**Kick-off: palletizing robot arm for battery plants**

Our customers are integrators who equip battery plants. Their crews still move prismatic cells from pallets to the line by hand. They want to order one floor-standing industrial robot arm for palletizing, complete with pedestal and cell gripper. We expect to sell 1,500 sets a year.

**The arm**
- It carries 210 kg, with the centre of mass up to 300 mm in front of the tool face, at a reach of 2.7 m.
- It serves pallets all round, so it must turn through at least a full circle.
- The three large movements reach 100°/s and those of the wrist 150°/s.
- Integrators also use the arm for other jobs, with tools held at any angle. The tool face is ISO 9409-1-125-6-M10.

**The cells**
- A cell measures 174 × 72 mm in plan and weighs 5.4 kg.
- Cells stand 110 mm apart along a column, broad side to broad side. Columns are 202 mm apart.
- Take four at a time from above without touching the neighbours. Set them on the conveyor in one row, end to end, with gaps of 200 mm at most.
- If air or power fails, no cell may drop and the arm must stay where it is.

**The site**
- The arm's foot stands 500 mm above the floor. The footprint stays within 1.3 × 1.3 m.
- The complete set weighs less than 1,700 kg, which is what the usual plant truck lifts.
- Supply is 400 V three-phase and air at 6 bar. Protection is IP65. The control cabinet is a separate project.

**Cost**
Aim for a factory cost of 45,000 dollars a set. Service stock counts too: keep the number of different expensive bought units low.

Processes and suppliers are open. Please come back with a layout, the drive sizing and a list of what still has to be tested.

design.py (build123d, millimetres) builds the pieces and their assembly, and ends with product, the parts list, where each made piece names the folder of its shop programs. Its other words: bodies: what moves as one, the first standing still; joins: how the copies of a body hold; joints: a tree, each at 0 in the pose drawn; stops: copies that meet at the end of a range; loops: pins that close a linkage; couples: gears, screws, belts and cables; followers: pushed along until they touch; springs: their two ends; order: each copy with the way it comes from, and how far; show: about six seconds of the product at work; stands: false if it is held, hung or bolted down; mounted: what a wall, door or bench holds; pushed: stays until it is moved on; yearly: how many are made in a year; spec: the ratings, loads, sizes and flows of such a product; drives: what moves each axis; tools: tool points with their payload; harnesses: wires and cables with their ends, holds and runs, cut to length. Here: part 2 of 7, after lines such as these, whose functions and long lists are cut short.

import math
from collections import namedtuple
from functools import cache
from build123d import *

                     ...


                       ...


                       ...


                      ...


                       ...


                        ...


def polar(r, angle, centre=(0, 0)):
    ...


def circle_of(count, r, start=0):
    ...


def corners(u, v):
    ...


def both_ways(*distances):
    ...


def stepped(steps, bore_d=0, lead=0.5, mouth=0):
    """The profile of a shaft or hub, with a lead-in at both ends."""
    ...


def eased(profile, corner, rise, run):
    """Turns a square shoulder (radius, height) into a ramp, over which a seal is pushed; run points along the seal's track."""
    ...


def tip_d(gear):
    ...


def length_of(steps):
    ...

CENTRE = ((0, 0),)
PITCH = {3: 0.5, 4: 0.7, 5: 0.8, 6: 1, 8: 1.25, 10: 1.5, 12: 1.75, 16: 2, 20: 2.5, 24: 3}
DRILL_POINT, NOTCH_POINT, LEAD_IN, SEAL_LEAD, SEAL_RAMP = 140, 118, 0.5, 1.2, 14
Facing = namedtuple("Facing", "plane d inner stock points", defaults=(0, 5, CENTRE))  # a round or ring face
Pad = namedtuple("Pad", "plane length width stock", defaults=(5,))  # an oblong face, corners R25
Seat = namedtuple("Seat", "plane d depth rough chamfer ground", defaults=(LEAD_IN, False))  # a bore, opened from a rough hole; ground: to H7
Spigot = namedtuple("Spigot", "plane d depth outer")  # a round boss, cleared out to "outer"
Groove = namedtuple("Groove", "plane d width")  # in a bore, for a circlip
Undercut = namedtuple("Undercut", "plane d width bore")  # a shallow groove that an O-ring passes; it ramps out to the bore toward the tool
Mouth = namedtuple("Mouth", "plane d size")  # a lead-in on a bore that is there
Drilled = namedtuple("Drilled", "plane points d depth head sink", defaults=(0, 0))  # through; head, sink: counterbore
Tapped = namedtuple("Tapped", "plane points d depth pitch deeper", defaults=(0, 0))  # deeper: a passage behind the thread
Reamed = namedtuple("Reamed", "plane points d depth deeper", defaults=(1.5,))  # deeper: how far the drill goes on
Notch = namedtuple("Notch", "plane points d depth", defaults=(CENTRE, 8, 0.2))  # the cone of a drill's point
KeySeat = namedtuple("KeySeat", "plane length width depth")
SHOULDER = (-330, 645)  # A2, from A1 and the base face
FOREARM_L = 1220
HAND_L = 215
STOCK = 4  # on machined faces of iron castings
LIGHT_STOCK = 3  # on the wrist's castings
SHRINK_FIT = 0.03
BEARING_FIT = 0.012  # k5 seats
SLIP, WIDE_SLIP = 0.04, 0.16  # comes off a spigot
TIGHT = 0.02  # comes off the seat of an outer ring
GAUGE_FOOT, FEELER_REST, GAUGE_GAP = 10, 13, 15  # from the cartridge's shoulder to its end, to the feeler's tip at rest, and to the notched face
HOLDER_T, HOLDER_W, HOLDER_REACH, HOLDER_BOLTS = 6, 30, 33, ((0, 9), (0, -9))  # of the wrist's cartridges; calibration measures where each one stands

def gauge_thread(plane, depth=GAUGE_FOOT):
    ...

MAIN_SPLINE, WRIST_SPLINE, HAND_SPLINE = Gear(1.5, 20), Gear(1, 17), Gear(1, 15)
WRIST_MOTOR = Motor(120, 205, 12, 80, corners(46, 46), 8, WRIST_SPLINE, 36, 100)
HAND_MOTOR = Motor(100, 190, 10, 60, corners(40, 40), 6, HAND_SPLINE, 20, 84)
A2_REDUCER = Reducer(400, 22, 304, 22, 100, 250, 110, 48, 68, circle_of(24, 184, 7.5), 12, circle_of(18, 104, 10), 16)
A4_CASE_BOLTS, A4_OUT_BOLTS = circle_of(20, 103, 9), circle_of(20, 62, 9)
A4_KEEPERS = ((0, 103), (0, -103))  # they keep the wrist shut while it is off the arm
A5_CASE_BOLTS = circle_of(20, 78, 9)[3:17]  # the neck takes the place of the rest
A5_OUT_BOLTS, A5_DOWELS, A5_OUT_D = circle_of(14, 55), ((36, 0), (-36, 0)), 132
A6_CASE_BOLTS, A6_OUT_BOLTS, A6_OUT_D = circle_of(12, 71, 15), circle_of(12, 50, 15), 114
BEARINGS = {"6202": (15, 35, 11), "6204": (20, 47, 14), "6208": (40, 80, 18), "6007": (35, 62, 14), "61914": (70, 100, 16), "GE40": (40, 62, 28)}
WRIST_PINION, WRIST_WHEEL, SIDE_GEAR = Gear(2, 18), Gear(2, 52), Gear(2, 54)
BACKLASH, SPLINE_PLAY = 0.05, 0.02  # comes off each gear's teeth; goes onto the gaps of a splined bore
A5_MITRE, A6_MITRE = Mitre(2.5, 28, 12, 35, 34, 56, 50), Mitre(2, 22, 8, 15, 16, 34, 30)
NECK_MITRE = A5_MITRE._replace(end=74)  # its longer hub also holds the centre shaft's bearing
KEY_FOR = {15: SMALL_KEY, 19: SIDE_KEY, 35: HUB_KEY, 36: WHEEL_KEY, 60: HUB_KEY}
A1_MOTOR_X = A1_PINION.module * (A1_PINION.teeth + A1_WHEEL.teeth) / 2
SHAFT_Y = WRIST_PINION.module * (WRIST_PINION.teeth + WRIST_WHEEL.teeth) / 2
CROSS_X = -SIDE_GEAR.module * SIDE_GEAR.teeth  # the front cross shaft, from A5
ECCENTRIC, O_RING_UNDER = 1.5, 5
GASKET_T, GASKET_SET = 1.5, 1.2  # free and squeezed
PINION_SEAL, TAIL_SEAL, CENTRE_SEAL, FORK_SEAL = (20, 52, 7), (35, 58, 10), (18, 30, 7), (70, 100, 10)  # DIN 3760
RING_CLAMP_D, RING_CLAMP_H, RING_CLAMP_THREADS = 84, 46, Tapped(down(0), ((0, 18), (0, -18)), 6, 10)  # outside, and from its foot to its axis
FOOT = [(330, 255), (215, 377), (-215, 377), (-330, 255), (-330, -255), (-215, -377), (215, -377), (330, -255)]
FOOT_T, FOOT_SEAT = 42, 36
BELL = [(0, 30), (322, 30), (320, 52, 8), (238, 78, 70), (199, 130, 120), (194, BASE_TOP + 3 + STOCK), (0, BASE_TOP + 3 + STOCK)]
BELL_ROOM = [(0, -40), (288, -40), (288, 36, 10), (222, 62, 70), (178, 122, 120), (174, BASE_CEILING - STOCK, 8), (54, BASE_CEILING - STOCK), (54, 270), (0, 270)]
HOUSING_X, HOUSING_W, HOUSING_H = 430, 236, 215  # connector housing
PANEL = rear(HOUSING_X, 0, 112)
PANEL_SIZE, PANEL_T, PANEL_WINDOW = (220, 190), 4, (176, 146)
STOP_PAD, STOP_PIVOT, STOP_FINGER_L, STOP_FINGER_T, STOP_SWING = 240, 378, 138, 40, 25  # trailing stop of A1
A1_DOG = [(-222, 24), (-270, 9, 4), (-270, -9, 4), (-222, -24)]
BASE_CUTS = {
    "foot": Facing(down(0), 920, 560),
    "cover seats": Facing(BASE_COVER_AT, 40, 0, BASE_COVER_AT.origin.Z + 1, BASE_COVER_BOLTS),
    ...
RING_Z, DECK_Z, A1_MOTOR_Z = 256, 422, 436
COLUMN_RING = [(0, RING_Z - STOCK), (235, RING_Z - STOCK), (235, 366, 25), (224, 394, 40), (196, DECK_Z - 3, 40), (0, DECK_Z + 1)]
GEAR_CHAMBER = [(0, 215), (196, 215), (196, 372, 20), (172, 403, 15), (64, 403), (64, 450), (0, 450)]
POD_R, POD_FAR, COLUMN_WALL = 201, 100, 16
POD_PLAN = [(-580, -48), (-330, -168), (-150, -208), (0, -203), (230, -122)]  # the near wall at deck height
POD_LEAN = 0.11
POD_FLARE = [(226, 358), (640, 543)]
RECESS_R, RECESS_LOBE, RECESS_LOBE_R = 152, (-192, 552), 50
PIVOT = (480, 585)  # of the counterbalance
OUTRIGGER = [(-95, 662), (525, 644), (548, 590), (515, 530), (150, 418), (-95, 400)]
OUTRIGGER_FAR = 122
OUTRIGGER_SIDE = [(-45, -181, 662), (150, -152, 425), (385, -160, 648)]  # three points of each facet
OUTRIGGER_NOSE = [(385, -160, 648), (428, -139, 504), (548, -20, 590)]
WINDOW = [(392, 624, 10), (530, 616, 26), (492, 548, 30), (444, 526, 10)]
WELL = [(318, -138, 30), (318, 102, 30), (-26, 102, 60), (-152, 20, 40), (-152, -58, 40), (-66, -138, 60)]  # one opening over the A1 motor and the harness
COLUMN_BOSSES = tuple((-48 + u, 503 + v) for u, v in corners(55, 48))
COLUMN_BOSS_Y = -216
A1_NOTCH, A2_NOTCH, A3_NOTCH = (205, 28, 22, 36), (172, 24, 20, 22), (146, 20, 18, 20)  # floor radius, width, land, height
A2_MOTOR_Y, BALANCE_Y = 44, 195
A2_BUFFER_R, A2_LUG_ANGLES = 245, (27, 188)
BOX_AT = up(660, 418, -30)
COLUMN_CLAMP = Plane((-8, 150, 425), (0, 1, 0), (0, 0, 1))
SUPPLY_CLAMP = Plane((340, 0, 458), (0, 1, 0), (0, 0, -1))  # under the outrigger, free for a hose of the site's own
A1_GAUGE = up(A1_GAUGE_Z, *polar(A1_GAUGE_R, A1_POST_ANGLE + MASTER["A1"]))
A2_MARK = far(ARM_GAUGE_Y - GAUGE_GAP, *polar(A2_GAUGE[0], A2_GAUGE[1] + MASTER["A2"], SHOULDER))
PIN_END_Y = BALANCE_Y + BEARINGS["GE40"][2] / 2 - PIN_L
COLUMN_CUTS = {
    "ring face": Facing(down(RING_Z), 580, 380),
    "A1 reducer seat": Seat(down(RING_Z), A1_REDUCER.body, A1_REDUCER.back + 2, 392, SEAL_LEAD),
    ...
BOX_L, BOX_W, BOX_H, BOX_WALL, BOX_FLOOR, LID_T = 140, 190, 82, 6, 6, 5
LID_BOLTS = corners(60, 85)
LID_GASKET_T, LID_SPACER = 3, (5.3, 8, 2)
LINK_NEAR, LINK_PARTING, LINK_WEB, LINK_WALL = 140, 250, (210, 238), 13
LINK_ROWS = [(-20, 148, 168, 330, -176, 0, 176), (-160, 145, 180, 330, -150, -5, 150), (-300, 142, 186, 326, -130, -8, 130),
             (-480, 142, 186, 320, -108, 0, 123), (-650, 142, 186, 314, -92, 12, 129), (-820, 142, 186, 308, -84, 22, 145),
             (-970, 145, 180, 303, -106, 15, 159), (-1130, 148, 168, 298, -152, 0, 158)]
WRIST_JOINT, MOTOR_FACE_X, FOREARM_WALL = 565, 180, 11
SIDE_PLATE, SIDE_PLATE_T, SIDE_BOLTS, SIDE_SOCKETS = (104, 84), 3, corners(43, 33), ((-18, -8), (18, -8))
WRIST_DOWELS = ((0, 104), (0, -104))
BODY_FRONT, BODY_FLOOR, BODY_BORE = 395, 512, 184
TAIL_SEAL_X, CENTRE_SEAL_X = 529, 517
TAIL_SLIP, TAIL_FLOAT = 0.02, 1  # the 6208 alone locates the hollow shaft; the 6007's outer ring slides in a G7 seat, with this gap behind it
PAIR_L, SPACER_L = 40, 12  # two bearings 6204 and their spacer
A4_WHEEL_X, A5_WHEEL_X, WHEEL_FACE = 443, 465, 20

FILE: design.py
PINION_BOSS_X, PINION_BOSS_D, PINION_PAIR_X, PINION_SPACER_L = 488, 68, 492, 33  # each pinion's bearings stand 47 apart, close behind the wheels
PINION_CLIP_X, BORE_CLIP = PINION_PAIR_X + PAIR_L - SPACER_L + PINION_SPACER_L, (49.5, 1.85)  # groove for DIN 472 47
A4_HOLDER_AT, A4_HOLDER_BOLTS = far(114, 418), ((-10, 0), (10, 0))
MOTOR_PLATE, MOTOR_PLATE_T, MOTOR_PLATE_BOLTS = (108, 160), 12, corners(28, 66)
A4_WHEEL_BORE, A5_WHEEL_BORE, SIDE_GEAR_BORE = 60, 36, 19
MOTOR_PLATE_CUTS = {
    "motor seat": Seat(up(MOTOR_PLATE_T), HAND_MOTOR.pilot, MOTOR_PLATE_T + 1, 0),
    "motor threads": Tapped(up(MOTOR_PLATE_T), HAND_MOTOR.bolts, 6, MOTOR_PLATE_T + 2),
    "fixing holes": Drilled(up(MOTOR_PLATE_T), MOTOR_PLATE_BOLTS, 9, MOTOR_PLATE_T)}
BODY_CUTS = {
    "front face": Facing(front(BODY_FRONT), 240, 160),
    "reducer seat": Seat(front(BODY_FRONT), BODY_BORE, 48, BODY_BORE - 6, SEAL_LEAD),
    "floor": Facing(front(BODY_FLOOR), 70, 0),
    "hollow shaft seat": Seat(front(BODY_FLOOR), BEARINGS["6007"][1] + TAIL_SLIP, BEARINGS["6007"][2] + TAIL_FLOAT, 54),
    "screw holes, front half": Drilled(front(BODY_FRONT), A4_CASE_BOLTS, 11, 88),
    "keeper threads": Tapped(front(BODY_FRONT), A4_KEEPERS, 6, 15),
    "rear face": Facing(rear(WRIST_JOINT), 256, 0),
    "screw holes, rear half": Drilled(rear(WRIST_JOINT), A4_CASE_BOLTS, 11, 88),
    "tail seal seat": Seat(rear(WRIST_JOINT), TAIL_SEAL[1], WRIST_JOINT - TAIL_SEAL_X, 54),
    "plate threads": Tapped(rear(WRIST_JOINT), MOTOR_PLATE_BOLTS, 8, 16),
    "dowel holes": Reamed(rear(WRIST_JOINT), WRIST_DOWELS, 8, 10),
    "drain seat": Facing(down(-116, 490), 22, 0, 6),
    "drain": Tapped(down(-116, 490), CENTRE, 14, 28, 1.5),
    "filler seat": Facing(up(116, 490), 22, 0, 6),
    "filler": Tapped(up(116, 490), CENTRE, 14, 28, 1.5),
    "holder seat": Facing(A4_HOLDER_AT, 50, 0, 6),
    "holder threads": Tapped(A4_HOLDER_AT, A4_HOLDER_BOLTS, 5, 11)}
for axis, y in (("A4", -SHAFT_Y), ("A5", SHAFT_Y)):
    BODY_CUTS |= {
        f"{axis} pinion way": Seat(rear(WRIST_JOINT, y), 42, WRIST_JOINT - PINION_BOSS_X + 2, 0, chamfer=0),
        f"{axis} pinion seat": Seat(rear(WRIST_JOINT, y), BEARINGS["6204"][1], WRIST_JOINT - PINION_PAIR_X, 42, chamfer=0),
        f"{axis} seal seat": Seat(rear(WRIST_JOINT, y), PINION_SEAL[1], PINION_SEAL[2], 42, SEAL_LEAD),
        f"{axis} bearing mouth": Mouth(rear(WRIST_JOINT - PINION_SEAL[2], y), BEARINGS["6204"][1], LEAD_IN),
        f"{axis} circlip groove": Groove(rear(PINION_CLIP_X + BORE_CLIP[1], y), *BORE_CLIP)}
# Neck, A4 reducer and body make one taper. The neck is screwed on from inside, through the reducer's output.
NECK_FACE, NECK_ROOT_D, NECK_FLARE, NECK_SCREW_GRIP = 315, 156, 0.3, 65
NECK = [(0, 0), (50, 0), (50, 130, 300), (NECK_ROOT_D / 2 - 70 * NECK_FLARE, NECK_FACE - 70, 200), (NECK_ROOT_D / 2 + LIGHT_STOCK * NECK_FLARE, NECK_FACE + LIGHT_STOCK), (0, NECK_FACE + LIGHT_STOCK)]
A4_SEAM, A4_SEAM_R, A4_CORE_R, A4_BACK = 338, 88, 73, 440
NECK_THROAT = 104
NECK_ROOM = [(0, 0), (35, 0), (35, NECK_THROAT - 8), (42, NECK_THROAT), (42, 350), (0, 350)]
BARREL_NEAR, BARREL_FAR = -72, 66
FORK_BEARING_Y = BARREL_NEAR + FORK_SEAL[2]
KNUCKLE = [(0, BARREL_NEAR - LIGHT_STOCK), (60, BARREL_NEAR - LIGHT_STOCK), (63, BARREL_FAR), (0, BARREL_FAR)]
KNUCKLE_R = 88
KNUCKLE_FLANGE = [(0, 38), (56, 38), (KNUCKLE_R, 42, 2), (KNUCKLE_R, BARREL_FAR + LIGHT_STOCK), (0, BARREL_FAR + LIGHT_STOCK)]
KNUCKLE_ROOM = [(0, -105), (43, -105), (43, -39), (47, -35), (47, 100), (0, 100)]
A5_SCREW_Y, A5_GAUGE_Y, A4_GAUGE_X, A4_GAUGE_R = 51, -63, 298, 73.5
NECK_CUTS = {
    "flange face": Facing(rear(NECK_FACE), NECK_ROOT_D + 10, 70),
    "carrier seat": Seat(rear(NECK_FACE), 90, 6, 84),
    "flange threads": Tapped(rear(NECK_FACE), A4_OUT_BOLTS, 8, 17),
    "gear way": Seat(rear(NECK_THROAT), 75, NECK_THROAT - 20, 70, chamfer=0),
    "bearing seat": Seat(rear(NECK_THROAT), BEARINGS["6208"][1], NECK_THROAT - NECK_MITRE.end, 75, chamfer=0),
    "A5 face": Facing(far(BARREL_FAR), 190, 80),
    "A5 reducer seat": Seat(far(BARREL_FAR), 100, 6, 94),
    "A5 holes": Drilled(far(BARREL_FAR), A5_CASE_BOLTS, 9, BARREL_FAR - A5_SCREW_Y + 2),
    "A5 screw seats": Facing(near(A5_SCREW_Y), 14, 0, 12, A5_CASE_BOLTS),
    "near face": Facing(near(BARREL_NEAR), 130, 0),
    "fork bearing seat": Seat(near(BARREL_NEAR), BEARINGS["61914"][1] - TIGHT, BEARINGS["61914"][2] + FORK_SEAL[2], 86, SEAL_LEAD),
    "A4 notch": Notch(far(A4_GAUGE_R, A4_GAUGE_X)),
    "A5 notch": Notch(down(-60, 0, A5_GAUGE_Y))}
A4_GAUGE = up(A4_GAUGE_R + GAUGE_GAP - A4_HOLDER_AT.origin.Y, A4_GAUGE_X - A4_HOLDER_AT.origin.X)  # on its holder
A4_HOLDER = [(x, z - HOLDER_T / 2) for x, z in ((A4_GAUGE.origin.X - 14, A4_GAUGE.origin.Z), (-101, A4_GAUGE.origin.Z), (-52, HOLDER_T), (18, HOLDER_T))]
A4_HOLDER_HOLES, A4_HOLDER_CUTS = [(up(HOLDER_T), 5.5, A4_HOLDER_BOLTS)], {"cartridge thread": gauge_thread(A4_GAUGE, HOLDER_T)}
HOLDER_CUTS = {"screw holes": Drilled(up(HOLDER_T), HOLDER_BOLTS, 5.5, HOLDER_T), "cartridge thread": gauge_thread(up(HOLDER_T, HOLDER_REACH), HOLDER_T)}
A5_HOLDER_AT = Plane((0, A5_GAUGE_Y - HOLDER_REACH, -69), (0, 1, 0), (0, 0, -1))
A6_HOLDER_AT = Plane((-167, 0, -89), (-1, 0, 0), (0, 0, -1))
DRUM_FACE, CHEEK_Y, SIDE_FACE, SNOUT_D, SNOUT_END = -175, (132, 160), -82, 60, -44
SWIVEL_DRUM = [(0, DRUM_FACE - LIGHT_STOCK), (80, DRUM_FACE - LIGHT_STOCK), (80, -142, 60), (70, -118), (0, -118)]
# y; radius about A5, reach toward the flange, fullness of that end
HAND_ROWS = [(-84, 69, 167, 3.8), (-56, 80, 171, 4.1), (-20, 87, 172, 4.4), (20, 88, 172, 4.4), (60, 88, 172, 4.3), (98, 88, 167, 4),
             (128, 88, 153, 3.5), (149, 85, 130, 3.1), (160, 79, 106, 2.8), (165, 71, 84, 2.5)]
HAND_SIDES, HAND_DRAUGHT = (-81, 163), 0.02  # the full end falls away from the parting
FORK_GAP, FORK_GAP_Y = [(-77, 24, 20), (-103, 60, 30), (-138, 100), (100, 100)], 53  # half of the room in which the neck swings
FORK_THROAT = (-70, 0, 30)
SWIVEL_POCKET = [(-60, 62), (-128, 62, 10), (-144, 84, 16), (-140, 108, 20), (-116, 127, 20), (-60, 127)]
SIDE_BOLTS_A6 = ((2, 43), (2, -43), (-22, 37), (-22, -37))  # about the front cross shaft
SWIVEL_CUTS = {
    "front face": Facing(front(DRUM_FACE), 172, 100),
    "A6 reducer seat": Seat(front(DRUM_FACE), 124, 32, 54, SEAL_LEAD),
    "A6 threads": Tapped(front(DRUM_FACE), A6_CASE_BOLTS, 6, 18),
    "side face": Facing(near(SIDE_FACE, CROSS_X), 124, 0),
    "snout seat": Seat(near(SIDE_FACE, CROSS_X), SNOUT_D, 40, 53, chamfer=0),
    "O-ring seat": Seat(near(SIDE_FACE, CROSS_X), SNOUT_D + O_RING_UNDER, 3.5, SNOUT_D - 1),
    "side threads": Tapped(near(SIDE_FACE, CROSS_X), SIDE_BOLTS_A6, 8, 20),
    "carrier seat": Facing(near(CHEEK_Y[0]), A5_OUT_D + 2, 0, 4),
    "cheek face": Facing(far(CHEEK_Y[1]), A5_OUT_D + 4, 0),
    "carrier holes": Drilled(far(CHEEK_Y[1]), A5_OUT_BOLTS, 11, CHEEK_Y[1] - CHEEK_Y[0] + 3, 21, 12),
    "dowel holes": Reamed(far(CHEEK_Y[1]), A5_DOWELS, 10, CHEEK_Y[1] - CHEEK_Y[0] + 4),
    "holder seat": Facing(A6_HOLDER_AT, 42, 0, 4),
    "holder threads": Tapped(A6_HOLDER_AT, HOLDER_BOLTS, 5, 11)}
CASE_R, CASE_ROOM_R, CASE_FLOOR, CASE_RIM = 72, 59, -98, -126
GEAR_COVER_T, GEAR_COVER_RIM, GEAR_COVER_SLOPE, GEAR_COVER_SEAT = 17, 9, 64, 6.5  # a flat crown over a wide bevel
CASE_BOLTS = tuple(polar(65.5, a) for a in (-90, -30, 30, 90)) + tuple(polar(65.5, a, (CROSS_X, 0)) for a in (90, 150, 210, 270))
RETAINER_D, RETAINER_T, RETAINER_BOLTS = 76, 3, circle_of(3, 31, 60)
FORK_SLEEVE = [(FORK_SEAL[0] - BEARING_FIT, SNOUT_END - BARREL_NEAR + 1)]  # hard and ground, pressed on with retaining compound: the fork's seal runs and its bearing floats on it
CASE_CUTS = {
    "rim": Pad(near(CASE_RIM, CROSS_X / 2), 280, 170)}
for name, x in (("rear", 0), ("front", CROSS_X)):
    CASE_CUTS |= {
        f"{name} floor": Facing(near(CASE_FLOOR, x), 106, 0),
        f"{name} shaft way": Seat(near(CASE_FLOOR, x), 42, 60, 0, chamfer=0),
        f"{name} bearing seat": Seat(near(CASE_FLOOR, x), BEARINGS["6204"][1], PAIR_L, 42),
        f"{name} retainer threads": Tapped(near(CASE_FLOOR, x), RETAINER_BOLTS, 5, 9),
        f"{name} snout end": Facing(far(SNOUT_END, x), 84, 0)}
CASE_CUTS |= {
    "fixing holes": Drilled(near(CASE_FLOOR, CROSS_X), SIDE_BOLTS_A6, 9, 20, 15, 9),
    "cover threads": Tapped(near(CASE_RIM), CASE_BOLTS, 5, 12),
    "holder seat": Facing(A5_HOLDER_AT, 42, 0, 4),
    "holder threads": Tapped(A5_HOLDER_AT, HOLDER_BOLTS, 5, 11),
    "journal": Spigot(far(SNOUT_END), SNOUT_D + SHRINK_FIT, FORK_SLEEVE[0][1], 100),
    "snout": Spigot(far(SNOUT_END, CROSS_X), SNOUT_D - SLIP, SNOUT_END - SIDE_FACE, 132)}
HAND_PORT = up(GEAR_COVER_T - 6, CROSS_X / 2, -44)
GEAR_COVER_CUTS = {
    "joint face": Pad(down(0, CROSS_X / 2), 280, 170),
    "screw seats": Facing(up(GEAR_COVER_SEAT), 9.5, 0, 9, CASE_BOLTS),
    "screw holes": Drilled(up(GEAR_COVER_SEAT), CASE_BOLTS, 5.5, GEAR_COVER_SEAT),
    "oil port seat": Facing(HAND_PORT, 22, 0, 7),
    "oil port": Tapped(HAND_PORT, CENTRE, 14, HAND_PORT.origin.Z + 4, 1.5)}

# Gaskets: corners (u, v, radius) outside and inside, and the screw holes
Gasket = namedtuple("Gasket", "outer inner holes hole thickness", defaults=(5.5, GASKET_T))
LID_GASKET = Gasket([(u, v, 10) for u, v in corners(BOX_L / 2 + 1, BOX_W / 2 + 1)],
                    [(u * a, v * b, r) for u, v in corners(1, 1) for a, b, r in ((64, 77, 2), (52, 77, 8), (52, 89, 2))[::u * v]], LID_BOLTS, LID_SPACER[1], LID_GASKET_T)
SOCKET_GASKET = Gasket([(u, v, 12) for u, v in corners(SIDE_PLATE[0] / 2, SIDE_PLATE[1] / 2)], [(u, v, 14) for u, v in corners(36, 28)], SIDE_BOLTS)
GEAR_GASKET = Gasket(*[[(CROSS_X / 2 + u, v, r - 0.5) for u, v in corners(r - CROSS_X / 2, r)] for r in (CASE_R, CASE_ROOM_R + 0.5)], CASE_BOLTS)

TOOL_FLANGE_T = 20
TOOL_BOLTS, TOOL_PIN, TOOL_RECESS = circle_of(6, 62.5, 30), ((62.5, 0),), 80  # ISO 9409-1-125-6-M10
TOOL_FLANGE = [(0, -4), (19.5, -4), (20 - SLIP / 2, -3.5), (20 - SLIP / 2, 0), (79, 0), (80, 1), (80, TOOL_FLANGE_T - 1), (79, TOOL_FLANGE_T),
               (TOOL_RECESS / 2 + LEAD_IN, TOOL_FLANGE_T), (TOOL_RECESS / 2, TOOL_FLANGE_T - LEAD_IN), (TOOL_RECESS / 2, TOOL_FLANGE_T - 8), (0, TOOL_FLANGE_T - 8)]
TOOL_FLANGE_CUTS = {
    "carrier holes": Drilled(up(TOOL_FLANGE_T), A6_OUT_BOLTS, 9, TOOL_FLANGE_T, 14, 9),
    "tool threads": Tapped(up(TOOL_FLANGE_T), TOOL_BOLTS, 10, TOOL_FLANGE_T + 3),
    "pin hole": Reamed(up(TOOL_FLANGE_T), TOOL_PIN, 10, 10),
    "A6 notch": Notch(far(80, 0, HOLDER_REACH - A6_HOLDER_AT.origin.X - HAND_L + TOOL_FLANGE_T))}

# Shafts: (diameter, length) from the front end
# The splines are hardened and packed with molybdenum grease. Both couplings are pressed onto their connecting shaft,
# and the funnel of the front one finds the pinion's nose. The spring has 4 mm of travel each way.
SPLINE_D, SPLINE_L, SPLINE_NECK, NOSE = tip_d(WRIST_SPLINE), 19, (14, 10), (14, 10)
COUPLING_D, COUPLING_L, COUPLING_SEAT, FUNNEL, A6_COUPLING_L, SPRING_L = 28, 70, (20, 8), (24, 4), 41, 10
SOCKET_CORE, A6_SOCKET_CORE = 15.6, 13.6  # drilled before the broach
COUPLING = stepped([(COUPLING_D, COUPLING_L)])[1:-1] + [
    (FUNNEL[0] / 2, COUPLING_L), (SOCKET_CORE / 2, COUPLING_L - FUNNEL[1]), (SOCKET_CORE / 2, COUPLING_SEAT[1] + 2), (COUPLING_SEAT[0] / 2, COUPLING_SEAT[1] + 2),
    (COUPLING_SEAT[0] / 2, LEAD_IN), (COUPLING_SEAT[0] / 2 + LEAD_IN, 0)]
A6_COUPLING = stepped([(COUPLING_D, A6_COUPLING_L)], A6_SOCKET_CORE, mouth=0.6)
PINION_END = WRIST_JOINT + 1 + SPLINE_NECK[1] + SPLINE_L + NOSE[1]
REAR_SHAFT_END = FOREARM_L + MOTOR_FACE_X - WRIST_MOTOR.shaft
A6_SHAFT_END = WRIST_JOINT + MOTOR_PLATE_T - HAND_MOTOR.shaft - 2
SPLINED_END = [(SPLINE_D, SPLINE_L), SPLINE_NECK, (COUPLING_SEAT[0] + TIGHT, COUPLING_SEAT[1])]
CONNECTING_D = 25  # it would whirl at 5200 rpm, and runs at 3730 at most
CONNECTING_SHAFT = [*SPLINED_END, (CONNECTING_D, REAR_SHAFT_END - SPRING_L - PINION_END - 2 * length_of(SPLINED_END)), *SPLINED_END[::-1]]
HOLLOW_X, NECK_SLEEVE_X = A6_MITRE.end + BEARINGS["6202"][2], NECK_MITRE.end + BEARINGS["6208"][2]
HOLLOW_SHAFT = [(NECK_MITRE.bore + SHRINK_FIT, NECK_MITRE.end - HOLLOW_X), (40 + BEARING_FIT, BEARINGS["6208"][2]), (44, A5_WHEEL_X - NECK_SLEEVE_X),
                (A5_WHEEL_BORE + SHRINK_FIT, BODY_FLOOR - A5_WHEEL_X), (35 + BEARING_FIT, 24)]
HOLLOW_BORE, HOLLOW_RECESS = 21, (26, 1)  # the recess clears the inner ring of the centre shaft's bearing
HOLLOW_END, CENTRE_SEAL_Z = length_of(HOLLOW_SHAFT), CENTRE_SEAL_X - HOLLOW_X
HOLLOW_INSIDE = [(CENTRE_SEAL[1] / 2 + 0.5, HOLLOW_END), (CENTRE_SEAL[1] / 2, HOLLOW_END - 0.5), (CENTRE_SEAL[1] / 2, CENTRE_SEAL_Z), (HOLLOW_BORE / 2, CENTRE_SEAL_Z),
                 (HOLLOW_BORE / 2, HOLLOW_RECESS[1]), (HOLLOW_RECESS[0] / 2, HOLLOW_RECESS[1]), (HOLLOW_RECESS[0] / 2, 0)]
CENTRE_TRACK, CENTRE_RAMP = (CENTRE_SEAL[0], 20), (1.1, -3)  # hard and plunge-ground to Ra 0.4; the seal passes clear over the spline and climbs a ramp of 20 degrees
CENTRE_TAIL = [CENTRE_TRACK, (12, SPLINE_NECK[1]), (tip_d(HAND_SPLINE), SPLINE_L)]
CENTRE_SHAFT = [(15 + BEARING_FIT, HOLLOW_X - A6_MITRE.start), (19, A6_SHAFT_END - HOLLOW_X - length_of(CENTRE_TAIL)), *CENTRE_TAIL]
CROSS_SHAFT = [(15 + SHRINK_FIT, 18), (26, 24), (20 + BEARING_FIT, PAIR_L), (SIDE_GEAR_BORE + TIGHT, 24), (18, 1.3), (SIDE_GEAR_BORE - SLIP, 1.7)]
HOLLOW_KEYS = ((35, (NECK_MITRE.end - HOLLOW_X) / 2), (36, (A5_WHEEL_X + BODY_FLOOR) / 2 - HOLLOW_X))  # (diameter, z)
PINION_BORE, PINION_FACE = 15, WHEEL_FACE + 2
CENTRE_KEYS, CROSS_KEYS, PINION_KEYS = ((15, 9),), ((15, 9), (19, 94)), ((PINION_BORE, PINION_FACE / 2),)
SIDE_GEAR_HUB, SIDE_GEAR_FACE = (28, 10), 14
# A puller screws into these and bears on the shaft's end; 20 kN draw the gear off, and lay the screws of case and retainer bare.
PULLER_THREADS = Tapped(up(SIDE_GEAR_HUB[1] + SIDE_GEAR_FACE), circle_of(2, 24, 90), 8, SIDE_GEAR_FACE)
A4_WHEEL = [(tip_d(WRIST_WHEEL), WHEEL_FACE)]
A5_WHEEL = [*A4_WHEEL, (54, BODY_FLOOR - A5_WHEEL_X - WHEEL_FACE - 3), (44, 3)]
SIDE_WHEEL = [SIDE_GEAR_HUB, (tip_d(SIDE_GEAR), SIDE_GEAR_FACE)]
NECK_SLEEVE = stepped([(79.8, NECK_FACE - 4 - NECK_SLEEVE_X)], 72)
BEARING_SPACER, PINION_SPACER = (stepped([(46.9, length)], 40) for length in (SPACER_L, PINION_SPACER_L))
A4_INPUT_KEY, A5_INPUT_KEY, A6_INPUT_KEY = (A4_WHEEL_BORE, A4_WHEEL_X + 10), (A5_MITRE.bore, A5_MITRE.start + 11), (A6_MITRE.bore, A6_MITRE.start + 9)
A5_CASE_THREADS = Tapped(down(BARREL_FAR), A5_CASE_BOLTS, 8, 18)
A5_OUT_THREADS = Tapped(up(CHEEK_Y[0]), A5_OUT_BOLTS, 10, 22)
A6_OUT_THREADS = Tapped(up(HAND_L - TOOL_FLANGE_T), A6_OUT_BOLTS, 8, 16)


def key_seats(keys):
    return {f"key seat in {d}": KeySeat(Plane((d / 2, 0, z), (0, 0, 1), (1, 0, 0)), KEY_FOR[d].length, KEY_FOR[d].width, KEY_FOR[d].sunk) for d, z in keys}


def pinion_steps(wheel_x):
    return [(PINION_BORE + TIGHT, PINION_FACE), (26, PINION_PAIR_X - wheel_x - WHEEL_FACE - 1), (20 + BEARING_FIT, WRIST_JOINT + 1 - PINION_PAIR_X),
            SPLINE_NECK, (SPLINE_D, SPLINE_L), NOSE]


def centre_profile(steps):
    return eased(stepped(steps), (steps[2][0] / 2, length_of(steps[:3])), *CENTRE_RAMP)


def pinion_profile(steps):
    """With a ramp for the seal, and a tapered nose."""
    end = length_of(steps)
    profile = eased(stepped(steps), (steps[2][0] / 2, length_of(steps[:3])), (steps[2][0] - SPLINE_D) / 2, -2)
    return profile[:-3] + [(NOSE[0] / 2, end - 5), (NOSE[0] / 2 - 2.5, end), (0, end)]


# ---------------------------------------------------------------- gripper; z runs out from the flange, x along the beam, y down
SPACER_H, SPACER_FLANGE, SPACER_D, SPACER_WAIST, SPACER_BORE, SPACER_CORE = 340, 18, 160, 100, 50, 76
# The frame is a closed box: the beam in front, two rails behind it, and plates on all other sides.
BEAM, BEAM_T = (1300, 250), 12
RAIL, RAIL_WALL, RAIL_Y = 40, 5, 105
RAIL_BOLTS = both_ways(60, 260, 520)
BEAM_WINDOWS, BEAM_WINDOW = both_ways(330), (190, 130)
VALVE_BOX, VALVE_BOX_X, VALVE_FOOT_T = (100, 196, 200), -350, 4
VALVE_BOLTS = corners(30, RAIL_Y)
BACK_T, HOOD_X, HOOD_H, HOOD_FOOT, HOOD_W = 2, 100, 150, 36, BEAM[1] - 1  # the hood stands over the spacer's foot
HOOD_BOLTS = corners(HOOD_X + 22, RAIL_Y)
HOOD = [(side * x, z + BACK_T / 2) for side in (-1, 1) for x, z in ((HOOD_X + HOOD_FOOT, 0), (HOOD_X, 0), (HOOD_X, HOOD_H - BACK_T))[::-side]]
HOOD_HOLES = [(up(BACK_T), 5.5, HOOD_BOLTS), (up(HOOD_H), SPACER_D + 6, CENTRE)]
BACK_BOLTS = (HOOD_BOLTS[0][0], *[u - VALVE_BOX_X for u, _ in VALVE_BOLTS[:2]], BEAM[0] / 2 - 25)  # hood and box share the back plates' screws
FRAME_BACK, FRAME_FRONT, DECK_T, END_T = -RAIL - BACK_T, 70, 3, 6  # from the beam's back
CLUSTERS, CLUSTER, CLUSTER_Z, CLUSTER_FOOT_T = both_ways(370, 595), (64, 128, 24), 6, 4  # the valves of each head, on the upper deck plate
CLUSTER_BOLTS, CLUSTER_VALVES = tuple((u, -RAIL / 2 - CLUSTER_Z) for u in both_ways(44)), (-26, 0, 26, 52)
CLUSTER_INLETS = [near(-CLUSTER[1] / 2 - 6, x, 16) for x in both_ways(14)]  # air and bus

CLUSTER_OUTLETS = [*[near(-CLUSTER[1] / 2 - 6, x, 48) for x in (-20, -6, 20)], far(CLUSTER[1] / 2 + 3, 0, 48)]  # both sides of the swivel, the jaws' cylinder, and the jaw switch
DECK_BOLTS, DECK_MOUNTS = both_ways(90, 480), both_ways(200)
DECK_HOLES = (*DECK_BOLTS, *DECK_MOUNTS, *[x + u for x in CLUSTERS for u, _ in CLUSTER_BOLTS])
DECK = [(side * x, z, r) for side in (-1, 1) for x, z, r in (
    (HOOD_X + 4, FRAME_BACK - HOOD_H, 6), (HOOD_X + 70, FRAME_BACK, 20), (BEAM[0] / 2 - 0.5, FRAME_BACK, 2), (BEAM[0] / 2 - 0.5, FRAME_FRONT, 2))[::-side]]
DECK_WINDOWS = [(0, FRAME_BACK - 70, 120, 70), *[(x, 42, 130, 26) for x in (0, *both_ways(200))]]  # place and size
END_BOLTS = tuple((u, -BEAM_T / 2) for u in (0, *both_ways(100)))
SENSOR_BRACKET_FRONT = 245  # the near end plate reaches on, and carries reader and sensors
HEADS, HEAD_Y = both_ways(165, 495), -30
HEAD_BOLTS, HEAD_DOWELS = corners(28, 42), ((34, 0), (-34, 0))
# The cells, 174 by 72, stand 110 apart in columns 202 apart. The heads turn across the beam to take every third cell of a column;
# an open finger then clears the cells on both its sides by 6 or more. They turn back to set the cells down in line.
CELL_W, CELL_T, HEAD_TURN = 174, 72, 90
SWIVEL, TABLE_D, TABLE_H, TABLE_JOURNAL = (130, 116, 90), 116, 30, (70, 30)
SWIVEL_THREADS, TABLE_THREADS = Tapped(down(0), HEAD_BOLTS, 8, 18), Tapped(up(SWIVEL[2] + TABLE_H), HEAD_BOLTS, 8, 22)
SWIVEL_PORTS = [near(-SWIVEL[1] / 2 - 6, x, 78) for x in both_ways(20)]
POST, POST_H = (80, 110), 170
GRIPPER, GRIPPER_FLANGE, GRIPPER_H = (104, 146, 66), 12, 145
GRIPPER_AXIS = GRIPPER_H - GRIPPER[2] / 2
GRIPPER_PORTS = [down(GRIPPER_AXIS - 30, x, -GRIPPER[1] / 2 - 12) for x in (14, -14)]  # air and jaw switch
JAW_X, JAW_T, JAW_STROKE = 90, 14, 12
JAW_PLATE = [(side * x, z, r) for side in (-1, 1) for x, z, r in ((72, -56, 16), (72, -14, 16), (30, 18, 15), (30, 62, 5))[::-side]]
JAW_ROD_D, JAW_GUIDE_X, JAW_ROD_X, JAW_PISTON = 14, 58, -18, (36, 6, 20)  # each jaw has a guide rod and a piston rod; the piston, and its place with the jaw open
FINGER, FINGER_T = (CELL_T + 2, 185), 10
FINGER_BOLTS = ((-16, 20), (16, 20))
GRIP_PAD, GRIP_PAD_T, GRIP_PAD_R = (66, 110), 4, 6
CELL_GUIDE, GUIDE_BOLTS = (130, 25, 12), tuple((u, 7.5) for u in both_ways(45))  # a strip on each edge of a finger keeps the cell from sliding out sideways
GUIDE_BEVEL = 45  # its ends lead a cell in that stands off its place
GUIDE_SEATS = [Plane((side * FINGER[0] / 2, FINGER[1] - CELL_GUIDE[0] / 2, FINGER_T - CELL_GUIDE[1] / 2), (0, side, 0), (side, 0, 0)) for side in (-1, 1)]
GUIDE_CUTS = {"screw holes": Drilled(up(CELL_GUIDE[2]), GUIDE_BOLTS, 4.5, CELL_GUIDE[2])}
GRIP = JAW_X + JAW_T / 2 - GRIP_PAD_T - CELL_W / 2
HOSE_ARM, HOSE_ARM_W, HOSE_ARM_T, HOSE_ARM_BOLTS = [(-56, 3), (-150, 3), (-150, 95)], 90, 6, ((-68, 10), (-68, -10))
HOSE_ARM_CLAMP = Plane((HOSE_ARM[1][0] - HOSE_ARM_T / 2, 16, 68), (0, *polar(1, 105)), (-1, 0, 0))
VALVE_INLETS = [near(-VALVE_BOX[1] / 2 - 6, 20, z) for z in (45, 85)]  # tool cable and air
VALVE_OUTLETS = [[far(VALVE_BOX[1] / 2 + 6, x, z) for z in (110, 140)] for x in both_ways(11, 33)]  # air and bus of each cluster
VALVE_SOCKETS = [front(-VALVE_BOX[0] / 2 - 6, y, 36) for y in (70, 40, -45)]  # reader, tray sensor and distance sensor
BEAM_BOLTS, BEAM_DOWELS = circle_of(6, 62.5), ((0, 38), (0, -38))  # between the holes through which the tool screws are driven
SPACER_CUTS = {
    "flange holes": Drilled(down(0), TOOL_BOLTS, 11, SPACER_FLANGE),
    "pin hole": Reamed(down(0), TOOL_PIN, 10.03, 12),
    "hose arm threads": Tapped(down(0), HOSE_ARM_BOLTS, 8, SPACER_FLANGE + 6),
    "driver holes": Drilled(up(SPACER_H), TOOL_BOLTS, 17.5, SPACER_FLANGE + 7),
    "dowel holes": Reamed(up(SPACER_H), BEAM_DOWELS, 10, 10),
    "beam threads": Tapped(up(SPACER_H), BEAM_BOLTS, 10, SPACER_FLANGE + 9)}
POST_CUTS = {f"{name}, {end} end": cut for end, face in (("table", down(0)), ("gripper", up(POST_H)))
             for name, cut in (("bolt holes", Drilled(face, HEAD_BOLTS, 9, POST_H / 2)), ("dowel holes", Reamed(face, HEAD_DOWELS, 6, 8, 0.3)))}
POST_CUTS |= {f"{side} side holes": Drilled(face, ((0, 45), (0, -45)), 8, 7) for side, face in (("near", near(-48, 0, POST_H / 2)), ("far", far(48, 0, POST_H / 2)))}
FINGER_CUTS = {"jaw holes": Drilled(up(FINGER_T), FINGER_BOLTS, 9, FINGER_T, 15, 4),
               "pad holes": Drilled(up(FINGER_T), tuple((u, v) for u in (-14, 14) for v in (75, 105, 135)), 5, FINGER_T),
               **{f"guide threads {k}": Tapped(seat, GUIDE_BOLTS, 4, 10) for k, seat in enumerate(GUIDE_SEATS, 1)}}
FINGER_SEAT = Plane((0, JAW_T / 2, 24), (-1, 0, 0), (0, 1, 0))
JAW_THREADS = Tapped(FINGER_SEAT, FINGER_BOLTS, 8, JAW_T)
SPACER_ROOM = [(SPACER_BORE / 2, 28), (SPACER_CORE / 2, 60), (SPACER_CORE / 2, SPACER_H - 60), (SPACER_BORE / 2, SPACER_H - 28)]
GRIPPER_SPACER = [(SPACER_BORE / 2, -6), (TOOL_RECESS / 2 - LEAD_IN, -6), ((TOOL_RECESS - SLIP) / 2, -5.5), ((TOOL_RECESS - SLIP) / 2, 0), (SPACER_D / 2, 0),
                  (SPACER_D / 2, SPACER_FLANGE), (SPACER_WAIST / 2, SPACER_FLANGE),
                  (SPACER_WAIST / 2, SPACER_H - SPACER_FLANGE - 5, 6), (SPACER_D / 2, SPACER_H - SPACER_FLANGE), (SPACER_D / 2, SPACER_H), (SPACER_BORE / 2, SPACER_H)]
POST_SECTION = [(u * a, v * b) for u, v in corners(1, 1) for a, b in ((40, 14), (33, 14), (33, 24), (40, 24), (40, 52), (37, 55), (5, 55), (5, 48))[::u * v]]
POST_HOLLOW = [(u * a, v * b) for u, v in corners(1, 1) for a, b in ((28, 28), (14, 42))[::u * v]]
RAIL_CUTS = {"bolt holes": Drilled(down(-RAIL / 2), tuple((x, 0) for x in RAIL_BOLTS), 9, RAIL),
             "head holes": Drilled(down(-RAIL / 2), tuple((x, 0) for x in RAIL_BOLTS), 15, RAIL_WALL),
             "back threads": Tapped(down(-RAIL / 2), tuple((x, 0) for x in both_ways(*BACK_BOLTS)), 5, RAIL_WALL + 3),
             "deck threads": Tapped(near(-RAIL / 2), tuple((x, 0) for x in DECK_HOLES), 5, RAIL_WALL + 3)}
BEAM_ENDS = [Plane((side * BEAM[0] / 2, 0, 0), (0, -side, 0), (side, 0, 0)) for side in (-1, 1)]
BEAM_CUTS = {
    "spacer holes": Drilled(up(BEAM_T), BEAM_BOLTS, 11, BEAM_T),
    "spacer dowel holes": Reamed(up(BEAM_T), BEAM_DOWELS, 10.03, BEAM_T + 1),
    "swivel dowel holes": Reamed(up(BEAM_T), tuple((x + u, HEAD_Y + v) for x in HEADS for u, v in HEAD_DOWELS), 6, 8, 0.3),
    "swivel holes": Drilled(up(BEAM_T), tuple((x + u, HEAD_Y + v) for x in HEADS for u, v in HEAD_BOLTS), 9, BEAM_T),
    "rail threads": Tapped(down(0), tuple((x, y) for x in RAIL_BOLTS for y in (-RAIL_Y, RAIL_Y)), 8, BEAM_T + 3),
    **{f"{name} end threads": Tapped(end, END_BOLTS, 6, 14) for name, end in zip(("near", "far"), BEAM_ENDS)}}
READER, READER_AT, READER_THREADS = (270, 95, 55), up(END_T, -10, -178), Tapped(down(0), ((-90, 0), (90, 0)), 5, 10)
READER_HOOD = front(-READER[0] / 2, 22, READER[2] / 2)  # over its terminals
READER_SOCKET = far(READER[1] / 2 + 3, -READER[0] / 2 - 42, READER[2] / 2)
RANGER, RANGER_THREADS = (64, 46, 26), Tapped(down(0), ((-20, 0), (20, 0)), 5, 10)
RANGER_SOCKET, RANGERS_AT = far(RANGER[1] / 2 + 6, -RANGER[0] / 4, 15), [up(END_T, 45, -20), up(END_T, -55, -42)]  # distance sensor and tray sensor
SENSOR_BLOCK = (60, 25, READER[2] + 3)  # on it a sensor looks past the reader, along the tool's axis
SENSOR_BLOCK_CUTS = {f"screw holes, {end} half": Drilled(face, RANGER_THREADS.points, 5.5, SENSOR_BLOCK[2] / 2) for end, face in (("inner", down(0)), ("outer", up(SENSOR_BLOCK[2])))}
SENSOR_HOLES = [(seat.origin.X + u, seat.origin.Y + v) for seat, cut in ((READER_AT, READER_THREADS), *[(at, RANGER_THREADS) for at in RANGERS_AT]) for u, v in cut.points]
HOSE_ARM_HOLES = [(up(HOSE_ARM_T), 9, HOSE_ARM_BOLTS), (HOSE_ARM_CLAMP, 6.6, RING_CLAMP_THREADS.points),
                  (up(HOSE_ARM_T), 42, ((-48, 38), (-48, -38)))]  # the two bites clear the tool screws' washers


# ================================================================ features
def outline(points, plane=Plane.XY, radius=0):
    """A sketch through corners (u, v) or (u, v, radius)."""
    with BuildSketch() as sketch:
        with BuildLine():
            Polyline([p[:2] for p in points], close=True)
        make_face()
        for p in points:
            if r := p[2] if len(p) > 2 else radius:
                fillet(sketch.vertices().sort_by_distance((*p[:2], 0))[0], r)
    face = sketch.face()
    return plane * (face if face.normal_at().Z > 0 else -face)


def oblong(plane, length, width, radius):
    with BuildSketch(plane) as sketch:
        RectangleRounded(length, width, radius)
    return sketch.sketch


def turn(profile, plane=Plane.XY, mode=Mode.ADD):
    """Revolves corners (radius, height) about the plane's normal."""
    section = Plane(plane.origin, plane.x_dir, -plane.y_dir)
    return revolve(outline(profile, section), Axis(plane.origin, plane.z_dir), mode=mode)


def boss(plane, d, height, points=CENTRE, bore=0, taper=0, mode=Mode.ADD):
    with BuildSketch(plane) as sketch:
        with Locations(*points):
            Circle(d / 2)
            if bore:
                Circle(bore / 2, mode=Mode.SUBTRACT)
    return extrude(sketch.sketch, height, taper=taper, mode=mode)


def bore(plane, d, depth, points=CENTRE):
    boss(plane, d, -depth, points, mode=Mode.SUBTRACT)


def block(plane, length, width, height, radius, taper=0, mode=Mode.ADD):
    return extrude(oblong(plane, length, width, radius), height, taper=taper, mode=mode)


def blend(radius):
    """Rounds the seam that the last feature made."""
    fillet(edges(Select.NEW), radius)


def drill_tip(d, angle=DRILL_POINT):
    return d / 2 / math.tan(math.radians(angle / 2))


def pilot_hole(cut):
    """Diameter and depth of the drill that goes before a tap or reamer."""
    if isinstance(cut, Reamed):
        return round(cut.d) - 0.3, cut.depth + cut.deeper
    pitch = cut.pitch or PITCH[cut.d]
    return round((cut.d - pitch) * 20) / 20, cut.deeper or cut.depth + 2 * pitch


def swept_by(cut):
    """What a feature's tools take away."""
    tool = Mode.PRIVATE
    if isinstance(cut, Facing):
        return [boss(cut.plane, cut.d, cut.stock, cut.points, cut.inner, mode=tool)]
    if isinstance(cut, Pad):
        return [block(cut.plane, cut.length, cut.width, cut.stock, 25, mode=tool)]
    if isinstance(cut, Spigot):
        r = cut.d / 2
        return [turn([(r - LEAD_IN - 1, 1), (cut.outer / 2, 1), (cut.outer / 2, -cut.depth), (r, -cut.depth), (r, -LEAD_IN)], cut.plane, tool)]
    if isinstance(cut, Groove):
        return [boss(cut.plane, cut.d, -cut.width, mode=tool)]
    if isinstance(cut, KeySeat):
        with BuildSketch(cut.plane.offset(-cut.depth)) as seat:
            SlotOverall(cut.length, cut.width)
        return [extrude(seat.sketch, cut.depth + 1, mode=tool)]
    r = cut.d / 2
    if isinstance(cut, Undercut):
        inner = cut.bore / 2 - 0.2
        ramp = (r - inner) / math.tan(math.radians(SEAL_RAMP))
        return [turn([(0, ramp), (inner, ramp), (r, 0), (r, -cut.width), (0, -cut.width)], cut.plane, tool)]
    if isinstance(cut, Mouth):
        return [turn([(0, 1), (r + cut.size, 1), (r + cut.size, 0), (r - 1, -cut.size - 1), (0, -cut.size - 1)], cut.plane, tool)]
    if isinstance(cut, Seat):
        mouth = [(r + cut.chamfer, 1), (r + cut.chamfer, 0), (r, -cut.chamfer)] if cut.chamfer else [(r, 1)]
        return [turn([(0, 1), *mouth, (r, -cut.depth), (0, -cut.depth)], cut.plane, tool)]
    if isinstance(cut, Drilled):
        mouth = [(cut.head / 2, 1), (cut.head / 2, -cut.sink), (r, -cut.sink)] if cut.head else [(r, 1)]
        profile = [(0, 1), *mouth, (r, -cut.depth - 1), (0, -cut.depth - 1 - drill_tip(cut.d))]
    elif isinstance(cut, Notch):
        profile = [(0, 1), (r, 1), (r, -cut.depth), (0, -cut.depth - drill_tip(cut.d, NOTCH_POINT))]
    else:
        d, depth = pilot_hole(cut)
        profile = [(0, 1), (r, 1), (r, -cut.depth), (d / 2, -cut.depth), (d / 2, -depth), (0, -depth - drill_tip(d))]
    hole = turn(profile, mode=tool)
    return [at * hole for at in spots(cut)]


def machine(cuts):
    """Cuts the features in their order; neighbours in the list that lie apart are cut together."""
    batch, boxes = [], []
    for cut in cuts.values():
        tools = swept_by(cut)
        fresh = [tool.bounding_box(optimal=False) for tool in tools]
        if any(all(v > -1 for v in (*(a.max - b.min), *(b.max - a.min))) for a in fresh for b in boxes):
            add(batch, mode=Mode.SUBTRACT)
            batch, boxes = [], []
        batch, boxes = batch + tools, boxes + fresh
    if batch:
        add(batch, mode=Mode.SUBTRACT)


def spots(cut, lift=0):
    """A place over each hole of a feature."""
    return [cut.plane.location * Pos(u, v, lift) for u, v in cut.points]


def notches(plane, size, points):
    """Pockets round a flange, in which its threads run out."""
    floor, width, land, height = size
    with BuildSketch(plane.offset(-land)) as sketch:
        for u, v in points:
            with Locations(Rot(0, 0, math.degrees(math.atan2(v, u))) * Pos(floor + 22, 0)):
                RectangleRounded(44, width, 7)
    extrude(sketch.sketch, -height, mode=Mode.SUBTRACT)


def half_tooth(module, teeth, r, backlash):
    """Half the angle of a 20 degree involute tooth at radius r."""
    pitch_r, pressure = module * teeth / 2, math.radians(20)
    roll = math.acos(min(pitch_r * math.cos(pressure) / r, 1))
    return math.degrees((math.pi * module / 2 - backlash) / (2 * pitch_r) + math.tan(pressure) - pressure - math.tan(roll) + roll)


def thinning(gear):
    return 0 if gear in (MAIN_SPLINE, WRIST_SPLINE, HAND_SPLINE) else BACKLASH


@cache
def toothed(gear):
    """The section of a spur gear or a toothed shaft end, with a tooth on +x."""
    module, teeth = gear
    radii = [module * (teeth / 2 + k) for k in (-1.25, -0.8, -0.4, 0, 0.5, 1)]
    flank = [(r, half_tooth(module, teeth, r, thinning(gear))) for r in radii]
    with BuildSketch() as sketch:
        with BuildLine():
            for k in range(teeth):
                at, step = 360 * k / teeth, 360 / teeth
                rising, falling = ([polar(r, at + side * a) for r, a in flank] for side in (-1, 1))
                Spline(rising)
                ThreePointArc(rising[-1], polar(radii[-1], at), falling[-1])
                Spline(falling)
                ThreePointArc(falling[0], polar(radii[0], at + step / 2), polar(radii[0], at + step - flank[0][1]))
        make_face()
    return sketch.face()


def spline_socket(gear):
    """Corners of the broached hole for a toothed shaft end; it centres on the flanks."""
    module, teeth = gear
    flank = [(r, half_tooth(module, teeth, r, -SPLINE_PLAY)) for r in (module * (teeth / 2 + k) for k in (-0.6, -0.35, 0, 0.5, 1.03))]
    return [polar(r, 360 * k / teeth + side * a) for k in range(teeth) for side in (-1, 1) for r, a in flank[::-side]]


def cut_teeth(gear, start, length):
    with BuildSketch(up(start)) as gaps:
        Circle(gear.module * (gear.teeth / 2 + 3))
        add(toothed(gear), mode=Mode.SUBTRACT)
    extrude(gaps.sketch, length, mode=Mode.SUBTRACT)


def keyed_bore(d, start, length):
    with BuildSketch(up(start)) as hole:
        Circle(d / 2)
        Rectangle(d / 2 + KEY_FOR[d].room, KEY_FOR[d].width, align=(Align.MIN, Align.CENTER))
    extrude(hole.sketch, length, mode=Mode.SUBTRACT)


def bent_strip(line, thickness, width):
    """Sheet along a middle line (x, z), bent at an inner radius of 1.5 thicknesses."""
    with BuildSketch(Plane.XZ) as section:
        with BuildLine():
            FilletPolyline(line, radius=2 * thickness)
        trace(line_width=thickness)
    extrude(section.sketch, width / 2, both=True)


def gauge_ear(seat, axis, reach):
    """A cast ear for a cartridge; its root lies toward the joint's axis."""
    u, v, _ = seat.to_local_coords(Vector(axis))
    extrude(seat.offset(2) * egg(polar(reach, math.degrees(math.atan2(v, u))), 18, (0, 0), 14), -GAUGE_FOOT - 2, seat.z_dir)


def facet(points, inset):
    """The plane through three points of a near wall; it looks into the casting."""
    a, b, c = map(Vector, points)
    normal = (b - a).cross(c - a).normalized()
    return Plane(a, z_dir=normal if normal.Y > 0 else -normal).offset(inset)


# ================================================================ castings: skin, room inside, machining
@cache
def base_skin():
    with BuildPart() as skin:
        extrude(outline(FOOT, up(-STOCK), 40), FOOT_T + STOCK, taper=3)
        fillet(skin.edges().group_by(Axis.Z)[-1], 8)
        turn(BELL)
        with BuildPart() as housing:
            block(up(-STOCK, HOUSING_X + 6 - 158), 316, HOUSING_W + 8, HOUSING_H + STOCK, 18, 1.2)
            fillet(housing.edges().group_by(Axis.Z)[-1], 6)
        block(up(HOUSING_H - 10, 356), 136, 222, STOP_PAD + STOCK - HOUSING_H + 10, 14, 2)
    return skin.part


@cache
def base_room():
    with BuildPart() as room:
        turn(BELL_ROOM)
        block(PANEL.offset(40), *PANEL_WINDOW, -370, 16)
    return room.part


def make_base():
    with BuildPart() as base:
        add(base_skin())
        add(base_room(), mode=Mode.SUBTRACT)
        machine(BASE_CUTS)
    return base.part


def pod(inset=0):
    """The shoulder pod: round about A2, sweeping back and down into the ring."""
    with BuildPart() as body:
        for y, shrink in ((-240, 15), (0, 0), (POD_FAR + STOCK - inset, 3)):
            r = POD_R - shrink - inset
            crown, chin = polar(r, 50, SHOULDER), polar(r, 230, SHOULDER)
            back, throat = polar(520, -40, crown), polar(330, -40, chin)
            with BuildSketch(near(y)):
                with BuildLine():
                    ThreePointArc(crown, polar(r, 140, SHOULDER), chin)
                    Polyline(chin, throat, (back[0], throat[1]), back, crown)
                make_face()
        loft()
        with BuildSketch(up(DECK_Z)):
            with BuildLine():
                wall = Spline([(x, y + inset) for x, y in POD_PLAN])
                Polyline(wall @ 1, (POD_PLAN[-1][0], 200), (POD_PLAN[0][0], 200), wall @ 0)
            make_face()
        extrude(amount=500, dir=(0, POD_LEAN, 1), both=True, mode=Mode.INTERSECT)
        (r0, z0), (r1, z1) = POD_FLARE
        turn([(0, z0 - 20 + inset), (r0 - 45, z0 - 20 + inset), (r1, z1 + inset), (r1, 900), (0, 900)], Plane.XY.rotated((0, 0, 90)), Mode.INTERSECT)
        side = min((f for f in body.faces() if f.area > 5e4), key=lambda f: f.center().Y)
        fillet(side.edges(), 6 if inset else 16)
    return body.part


def outrigger(inset=0):
    with BuildPart() as body:
        for y, shrink in ((-200, 7), (0, 0), (OUTRIGGER_FAR - inset, 3)):
            with BuildSketch(near(y)):
                add(outline(OUTRIGGER))
                if shrink + inset:
                    offset(amount=-shrink - inset, kind=Kind.INTERSECTION)
        loft()
        split(bisect_by=facet(OUTRIGGER_SIDE, inset))
        split(bisect_by=facet(OUTRIGGER_NOSE, inset))
        fillet(body.edges(), 5 if inset else 12)
    return body.part


@cache
def column_skin():
    with BuildPart() as skin:
        turn(COLUMN_RING)
        add(pod())
        add(outrigger())
        loft([oblong(up(z, A1_MOTOR_X - back), 216, width, 40) for z, back, width in ((345, 50, 170), (412, 0, 216), (490, 0, 222))], ruled=True)  # under the A1 motor
        turn([(0, 20), (40, 20), (57, 60, 30), (55, 160, 6), (26, 163), (25, 185), (0, 185)], far(0, *PIVOT))
        boss(near(-170), 40, -COLUMN_BOSS_Y - 170 + STOCK, COLUMN_BOSSES, taper=6)
        blend(4)
        for angle in A2_LUG_ANGLES:  # end stops of A2
            extrude(near(118, *SHOULDER) * egg(polar(185, angle), 42, polar(A2_BUFFER_R, angle), 22), 52)
        boss(far(POD_FAR + STOCK, *SHOULDER), A2_REDUCER.flange + 4, 30, mode=Mode.SUBTRACT)
        extrude(outline(A1_DOG, up(RING_Z - STOCK)), 24)
        gauge_ear(A1_GAUGE, (0, 0, 0), 62)
        boss(A2_MARK.offset(-40), 34, 40, taper=5)
        with BuildPart() as ledge:
            with BuildSketch(up(366)):
                with Locations(Rot(0, 0, -63) * Pos(212, 0)):
                    RectangleRounded(64, 130, 28)
            extrude(amount=22)
            fillet(ledge.edges().filter_by(Plane.XY), 8)
        block(COLUMN_CLAMP.offset(-20), 44, 96, 20 + STOCK, 8)
        block(SUPPLY_CLAMP.offset(-40), 44, 96, 40, 8)
        block(BOX_AT.offset(-24), 90, 106, 24 + STOCK, 12)
    return skin.part


@cache
def column_room():
    with BuildPart() as room:
        add(pod(COLUMN_WALL))
        boss(far(A2_MOTOR_Y - STOCK, *SHOULDER), 2 * POD_R + 4, 80, mode=Mode.SUBTRACT)  # the wall between motor and reducer
        add(outrigger(COLUMN_WALL))
        extrude(outline(WELL, up(600)), 170)
        split(bisect_by=up(DECK_Z + 2))
        block(up(DECK_Z, A1_MOTOR_X), 190, 190, A1_MOTOR_Z + STOCK - DECK_Z, 22, mode=Mode.SUBTRACT)
        block(up(A1_MOTOR_Z + STOCK, A1_MOTOR_X), 186, 186, 200, 22)
        for cut in (COLUMN_CUTS["tie bracket face"], COLUMN_CUTS["A1 filler face"]):
            boss(cut.plane.offset(STOCK), cut.d - 8, -22, mode=Mode.SUBTRACT)
        boss(up(DECK_Z), 156, 3 + STOCK, mode=Mode.SUBTRACT)
        boss(far(PIN_END_Y - STOCK, *PIVOT), 70, 40, mode=Mode.SUBTRACT)
        turn(GEAR_CHAMBER)
        boss(up(360, A1_MOTOR_X), 72, 90)
        with BuildSketch(near(0)):  # the egg-shaped mouth round the A2 motor
            add(egg(SHOULDER, RECESS_R, RECESS_LOBE, RECESS_LOBE_R))
        extrude(amount=250)
        extrude(outline(WINDOW, near(-10)), 190)
        block(far(70, -6, 468), 96, 80, 64, 30)  # the harness leaves here
        turn([(0, 30), (61, 30), (61, 74), (148, 74), (148, 140), (0, 140)], far(0, *SHOULDER))
    return room.part


def egg(a, ra, b, rb):
    """Two circles and their tangents."""
    way = math.degrees(math.atan2(b[1] - a[1], b[0] - a[0]))
    spread = math.degrees(math.acos((ra - rb) / math.dist(a, b)))
    with BuildSketch() as sketch:
        with BuildLine():
            large = ThreePointArc(polar(ra, way + spread, a), polar(ra, way + 180, a), polar(ra, way - spread, a))
            small = ThreePointArc(polar(rb, way - spread, b), polar(rb, way, b), polar(rb, way + spread, b))
            Line(large @ 1, small @ 0)
            Line(small @ 1, large @ 0)
        make_face()
    return sketch.face()


@cache
def column_notched():
    with BuildPart() as skin:
        add(column_skin())
        notches(down(RING_Z), A1_NOTCH, COLUMN_CUTS["ring threads"].points)
        notches(far(POD_FAR, *SHOULDER), A2_NOTCH, A2_REDUCER.case_bolts[9:11] + A2_REDUCER.case_bolts[13:21])
    return skin.part


def make_column():
    with BuildPart() as column:
        add(column_notched())
        add(column_room(), mode=Mode.SUBTRACT)
        machine(COLUMN_CUTS)
    return column.part


def link_beam(wall=0):
    """Two facets meet in a ridge on the near side."""
    sections = []
    for x, ridge, edge, back, z0, zr, z1 in LINK_ROWS:
        z0, z1, r = z0 + wall, z1 - wall, 26 - wall
        sections.append(outline([(ridge + wall, zr, 16), (edge + 0.7 * wall, z0 + 6, r), (LINK_PARTING, z0, 60), (back - wall, z0 + 10, r),
                                 (back - wall, z1 - 10, r), (LINK_PARTING, z1, 60), (edge + 0.7 * wall, z1 - 6, r)], rear(x)))
    with BuildPart() as beam:
        loft(sections)
    return beam.part
